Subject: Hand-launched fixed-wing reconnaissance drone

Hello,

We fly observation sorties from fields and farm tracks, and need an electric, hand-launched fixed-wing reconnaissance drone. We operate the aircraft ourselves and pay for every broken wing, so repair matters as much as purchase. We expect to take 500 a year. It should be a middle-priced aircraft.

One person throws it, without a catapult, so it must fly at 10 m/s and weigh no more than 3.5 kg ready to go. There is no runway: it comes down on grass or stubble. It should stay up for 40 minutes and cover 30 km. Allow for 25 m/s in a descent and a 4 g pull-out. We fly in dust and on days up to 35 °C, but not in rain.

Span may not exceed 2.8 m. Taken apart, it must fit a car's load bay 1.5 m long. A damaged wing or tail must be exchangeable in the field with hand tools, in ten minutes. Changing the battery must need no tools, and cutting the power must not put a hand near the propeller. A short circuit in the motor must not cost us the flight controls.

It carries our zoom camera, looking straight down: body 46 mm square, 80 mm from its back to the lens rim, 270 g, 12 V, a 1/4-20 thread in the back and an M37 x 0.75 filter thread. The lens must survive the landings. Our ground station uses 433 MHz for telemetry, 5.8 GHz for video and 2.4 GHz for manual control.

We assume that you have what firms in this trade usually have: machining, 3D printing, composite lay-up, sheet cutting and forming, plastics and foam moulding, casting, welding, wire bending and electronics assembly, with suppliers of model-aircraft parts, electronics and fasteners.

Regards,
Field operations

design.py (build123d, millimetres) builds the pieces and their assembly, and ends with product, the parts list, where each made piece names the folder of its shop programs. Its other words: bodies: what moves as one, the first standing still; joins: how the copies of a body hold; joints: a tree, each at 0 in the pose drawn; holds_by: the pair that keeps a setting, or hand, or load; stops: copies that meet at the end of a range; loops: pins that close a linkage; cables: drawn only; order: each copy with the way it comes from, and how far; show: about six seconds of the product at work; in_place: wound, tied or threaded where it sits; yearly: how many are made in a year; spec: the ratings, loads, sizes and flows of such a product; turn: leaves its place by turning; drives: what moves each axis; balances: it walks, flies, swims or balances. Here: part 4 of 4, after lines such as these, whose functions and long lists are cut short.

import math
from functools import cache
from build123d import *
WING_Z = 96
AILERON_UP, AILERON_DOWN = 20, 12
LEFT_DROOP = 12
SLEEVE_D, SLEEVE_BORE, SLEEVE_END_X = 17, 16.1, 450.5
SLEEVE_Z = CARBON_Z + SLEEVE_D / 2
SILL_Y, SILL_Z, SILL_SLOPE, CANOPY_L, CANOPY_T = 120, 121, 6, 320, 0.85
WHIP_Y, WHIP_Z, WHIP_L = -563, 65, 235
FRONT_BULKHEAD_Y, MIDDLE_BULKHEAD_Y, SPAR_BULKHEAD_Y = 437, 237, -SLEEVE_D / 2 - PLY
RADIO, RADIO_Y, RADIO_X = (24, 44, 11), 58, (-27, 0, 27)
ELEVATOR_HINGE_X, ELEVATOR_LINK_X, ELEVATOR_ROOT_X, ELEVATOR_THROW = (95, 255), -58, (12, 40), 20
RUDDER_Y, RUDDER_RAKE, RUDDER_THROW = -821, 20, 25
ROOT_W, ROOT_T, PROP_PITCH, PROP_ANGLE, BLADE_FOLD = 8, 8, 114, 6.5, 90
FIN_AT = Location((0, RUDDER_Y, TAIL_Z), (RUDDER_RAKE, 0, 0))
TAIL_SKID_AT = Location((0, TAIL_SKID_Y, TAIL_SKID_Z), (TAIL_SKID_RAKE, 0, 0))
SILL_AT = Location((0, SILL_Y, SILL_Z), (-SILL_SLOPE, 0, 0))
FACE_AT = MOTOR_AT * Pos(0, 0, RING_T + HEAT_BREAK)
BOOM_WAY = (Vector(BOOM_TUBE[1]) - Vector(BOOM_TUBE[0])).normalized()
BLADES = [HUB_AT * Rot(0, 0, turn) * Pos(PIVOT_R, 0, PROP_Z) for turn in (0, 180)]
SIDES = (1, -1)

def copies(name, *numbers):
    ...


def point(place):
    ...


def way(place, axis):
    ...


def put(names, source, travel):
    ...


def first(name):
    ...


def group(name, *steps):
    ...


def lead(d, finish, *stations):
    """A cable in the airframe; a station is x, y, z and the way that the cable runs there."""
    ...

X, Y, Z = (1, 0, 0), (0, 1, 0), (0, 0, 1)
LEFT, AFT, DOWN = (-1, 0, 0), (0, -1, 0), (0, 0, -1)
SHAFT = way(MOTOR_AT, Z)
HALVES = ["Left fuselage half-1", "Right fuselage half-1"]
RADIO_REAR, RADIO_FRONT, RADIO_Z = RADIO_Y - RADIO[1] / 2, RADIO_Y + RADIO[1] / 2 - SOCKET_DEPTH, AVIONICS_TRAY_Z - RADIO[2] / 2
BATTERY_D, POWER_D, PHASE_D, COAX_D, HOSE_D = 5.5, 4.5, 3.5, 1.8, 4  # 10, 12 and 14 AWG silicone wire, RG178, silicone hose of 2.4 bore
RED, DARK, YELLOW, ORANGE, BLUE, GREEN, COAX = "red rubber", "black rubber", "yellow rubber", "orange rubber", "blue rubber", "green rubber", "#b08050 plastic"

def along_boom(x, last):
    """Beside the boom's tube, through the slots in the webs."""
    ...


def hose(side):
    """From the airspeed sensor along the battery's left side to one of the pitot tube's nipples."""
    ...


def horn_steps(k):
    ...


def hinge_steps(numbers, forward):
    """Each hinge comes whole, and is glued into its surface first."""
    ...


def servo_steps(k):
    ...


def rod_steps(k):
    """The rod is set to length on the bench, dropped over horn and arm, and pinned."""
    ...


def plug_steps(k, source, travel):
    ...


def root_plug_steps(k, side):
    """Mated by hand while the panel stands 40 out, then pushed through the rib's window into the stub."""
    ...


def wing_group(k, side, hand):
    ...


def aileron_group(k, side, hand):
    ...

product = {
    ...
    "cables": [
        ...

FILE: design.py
        lead(COAX_D, COAX, (RADIO_X[0], RADIO_REAR, RADIO_Z, AFT), (RADIO_X[0], SPAR_BULKHEAD_Y, 68, AFT), *along_boom(-12.5, 3), (0, WHIP_Y + 20, WHIP_Z - 7, AFT), (0, WHIP_Y + 1, WHIP_Z - 7, AFT)),
        hose(1), hose(-1),
    ],
    "order": [
        group("joiner plate", first("Joiner plate-1"), put(copies("Nut pad", 1, 2), Z, 10), put(copies("Wing tee nut", 1, 2, 3, 4), Z, 10)),
        *[group(f"cleat {k}", first(f"Cleat-{k}"), put(f"Door tee nut-{k}", Z, 10)) for k in (1, 2)],
        group("hatch beam", first("Hatch beam-1"), put("Shelf tee nut-1", DOWN, 10), put("Lock clip-1", Z, 10)),
        group("inner frame", first("Middle bulkhead-1"), put("Battery socket-1", Y, 20), put(copies("Socket screw", 1, 2), Y, 20), put(copies("Socket nut", 1, 2), AFT, 10),
              put("Battery tray-1", Y, 10), put("Avionics tray-1", AFT, 10), put("Front bulkhead-1", Y, 10), put("Spar bulkhead-1", AFT, 10),
              put(copies("Camera damper", 1, 2, 3, 4), Z, 10), put("Battery pad-1", Z, 10)),

        group("boom", first("Boom tube-1"), put("Tail former-1", BOOM_WAY, 45), put("Tail former-2", BOOM_WAY, 15), put(copies("Tail cheek", 1, 2), Z, 20), put("Tail seat-1", Z, 10),
              put("Tail skid-1", way(TAIL_SKID_AT, AFT), 45)),
        first(HALVES[0]), put("Arming switch-1", LEFT, 20), put("Stub rib-2", LEFT, 10), put("Centre sleeve-1", X, 100), put("@inner frame", X, 70),
        put("@joiner plate", X, 100), put("@cleat 1", X, 40), put("@cleat 2", X, 40), put("@hatch beam", X, 60), put("@boom", X, 40), put("Whip aerial-1", X, 40),
        put(HALVES[1], X, 100), put("Stub rib-1", X, 10), put("Nose skid-1", DOWN, 10), {"put": ["Foil wrap-1"], "in_place": "wound"},
        # the equipment goes into the closed shell, through the hatch and the belly opening, and comes out the same way
        {"put": ["Pitot tube-1"], "path": [[0, -100, 0], [0, 0, 100]]}, {"put": ["Satellite receiver-1"], "path": [[0, 0, 2], [0, 70, 0], [0, 0, 70]]},
        {"put": ["Control receiver-1"], "path": [[0, 10, 0], [0, 0, 100]]}, put("Lens collar-1", Z, 170),
        {"put": ["Telemetry radio-1"], "path": [[0, 0, -15], [27, 0, 0], [0, 0, -90]]}, {"put": ["Video transmitter-1"], "path": [[0, 0, -15], [-27, 0, 0], [0, 0, -90]]}, put("Servo regulator-1", DOWN, 100),
        group("camera", first("Camera plate-1"), put("Camera-1", DOWN, 10), put("Camera screw-1", Z, 15), put("Camera window-1", DOWN, 10)), put("@camera", Z, 180),
        group("shelf", first("Autopilot shelf-1"), put(["Autopilot pad-1", "Airspeed sensor-1"], Z, 10), put("Autopilot-1", Z, 20)),
        {"put": ["@shelf"], "path": [[0, -3.5, 0], [0, 0, 90]]}, put("Shelf washer-1", Z, 80), put("Shelf screw-1", Z, 80),
        group("motor", first("Motor plate-1"), put(["Motor stator-1", "Motor rotor-1"], [-v for v in SHAFT], 50), put(copies("Motor screw, thread lock", 1, 2, 3, 4), SHAFT, 15)),
        put("Motor mount-1", SHAFT, 30), put(copies("Insulating washer", 1, 2, 3, 4), SHAFT, 10), put("@motor", SHAFT, 55), put(copies("Motor screw, thread lock", 5, 6, 7, 8), SHAFT, 15),
        group("lower deck", first("Lower deck-1"), put(copies("Board nut", 1, 2, 3, 4), DOWN, 10), put(copies("Board spacer", 1, 2, 3, 4), Z, 10), put("Power board-1", Z, 10),
              put(copies("Board screw", 1, 2, 3, 4), Z, 20), put("Motor controller-1", Z, 10)),
        group("belly door", first("Belly door-1"), put("Door skid-1", DOWN, 10), put("@lower deck", Z, 15)),
        put("@belly door", DOWN, 50), put(copies("Door washer", 1, 2), DOWN, 25), put(copies("Door screw", 1, 2), DOWN, 30),
        group("elevator", first("Elevator joiner-1"), put(["Right elevator-1", "Left elevator-1"], AFT, 30), *horn_steps(3), *hinge_steps((9, 10, 11, 12), Y)),
        group("rudder", first("Rudder-1"), *horn_steps(4), *hinge_steps((13, 14, 15), way(FIN_AT, Y))),
        group("tail plate", first("Tail plate-1"), put(copies("Tail tee nut", 1, 2), Z, 10)),
        group("tail", first("Tailplane-1"), put("Tailplane spar-1", DOWN, 10), put("@tail plate", DOWN, 15), *servo_steps(3), put("@elevator", AFT, 30), *rod_steps(3),
              put("Fin-1", Z, 30), *servo_steps(4), put("@rudder", way(FIN_AT, AFT), 30), *rod_steps(4)),
        *plug_steps(3, Z, 45), *plug_steps(4, Z, 45), put("@tail", Z, 70), put(copies("Tail washer", 1, 2), DOWN, 60), put(copies("Tail screw", 1, 2), DOWN, 60),
        aileron_group(1, 1, "right"), wing_group(1, 1, "right"), aileron_group(2, -1, "left"), wing_group(2, -1, "left"),
        put("Wing joiner-1", X, 560), *root_plug_steps(1, 1), *root_plug_steps(2, -1), put("Aerial coupler-1", X, 30),
        put("@right panel", X, 380), put("@left panel", LEFT, 380), put(copies("Wing screw", 1, 2, 3, 4), DOWN, 20),
        put("Battery-1", Z, 130), {"put": copies("Battery strap", 1, 2), "in_place": "tied"}, put("Battery plug-1", Y, 12),
        group("canopy", first("Canopy frame-1"), put("Lock ball-1", way(SILL_AT, DOWN), 10), put("Canopy-1", way(SILL_AT, Z), 20)),
        {"put": ["@canopy"], "turn": {"at": point(SILL_AT * Pos(0, CANOPY_L, 11)), "axis": list(LEFT), "angle": 12}, "path": [way(SILL_AT, move) for move in (Z, (0, -8, 0), (0, 0, 70))]},
        group("blades", first("Propeller yoke-1"), *[step for k, place in enumerate(BLADES, 1) for step in (
            put(f"Propeller blade-{k}", way(place, X), 20), put(f"Pivot screw-{k}", way(place, Y), 25), put(f"Pivot nut-{k}", way(place, AFT), 10))]),
        put("Collet-1", SHAFT, 20), put("Propeller driver-1", SHAFT, 30), put("@blades", SHAFT, 25), put("Hub washer-1", SHAFT, 15), put("Hub nut-1", SHAFT, 15),
        put("Spinner-1", SHAFT, 35), put("Spinner screw, thread lock-1", SHAFT, 20),
    ],
    "show": [
        {"move": {"right aileron": -AILERON_UP, "elevator": -ELEVATOR_THROW, "rudder": RUDDER_THROW, "propeller": 360}, "seconds": 1.2},
        {"move": {"right aileron": AILERON_DOWN, "left aileron": -AILERON_UP - LEFT_DROOP, "elevator": ELEVATOR_THROW, "rudder": -RUDDER_THROW, "propeller": 1440}, "seconds": 1.5, "steady": True},
        {"move": {"right aileron": 0, "left aileron": -LEFT_DROOP, "elevator": 0, "rudder": 0, "propeller": 2880}, "seconds": 1.5, "steady": True},
        {"move": {"first blade fold": BLADE_FOLD, "second blade fold": BLADE_FOLD}, "seconds": 1},
        {"move": {"first blade fold": 0, "second blade fold": 0, "left aileron": 0, "propeller": 3240}, "seconds": 1},
    ],
    "spec": {"grams": 2700, "volts": 11.1, "watts": 100, "run_hours": 0.67, "size": [2500, None, None], "rpm": 10000, "use": "outdoor",
             # a 4 g pull-out on each panel, and the static thrust
             "loads": [*[{"on": f"Wing sleeve-{k}", "newtons": 59, "way": list(Z), "at": [side * SLEEVE_END_X, 0, WING_Z + SLEEVE_Z]} for k, side in enumerate(SIDES, 1)],
                       {"on": "Motor stator-1", "newtons": 25, "way": [-v for v in SHAFT], "at": point(FACE_AT)}]},
}
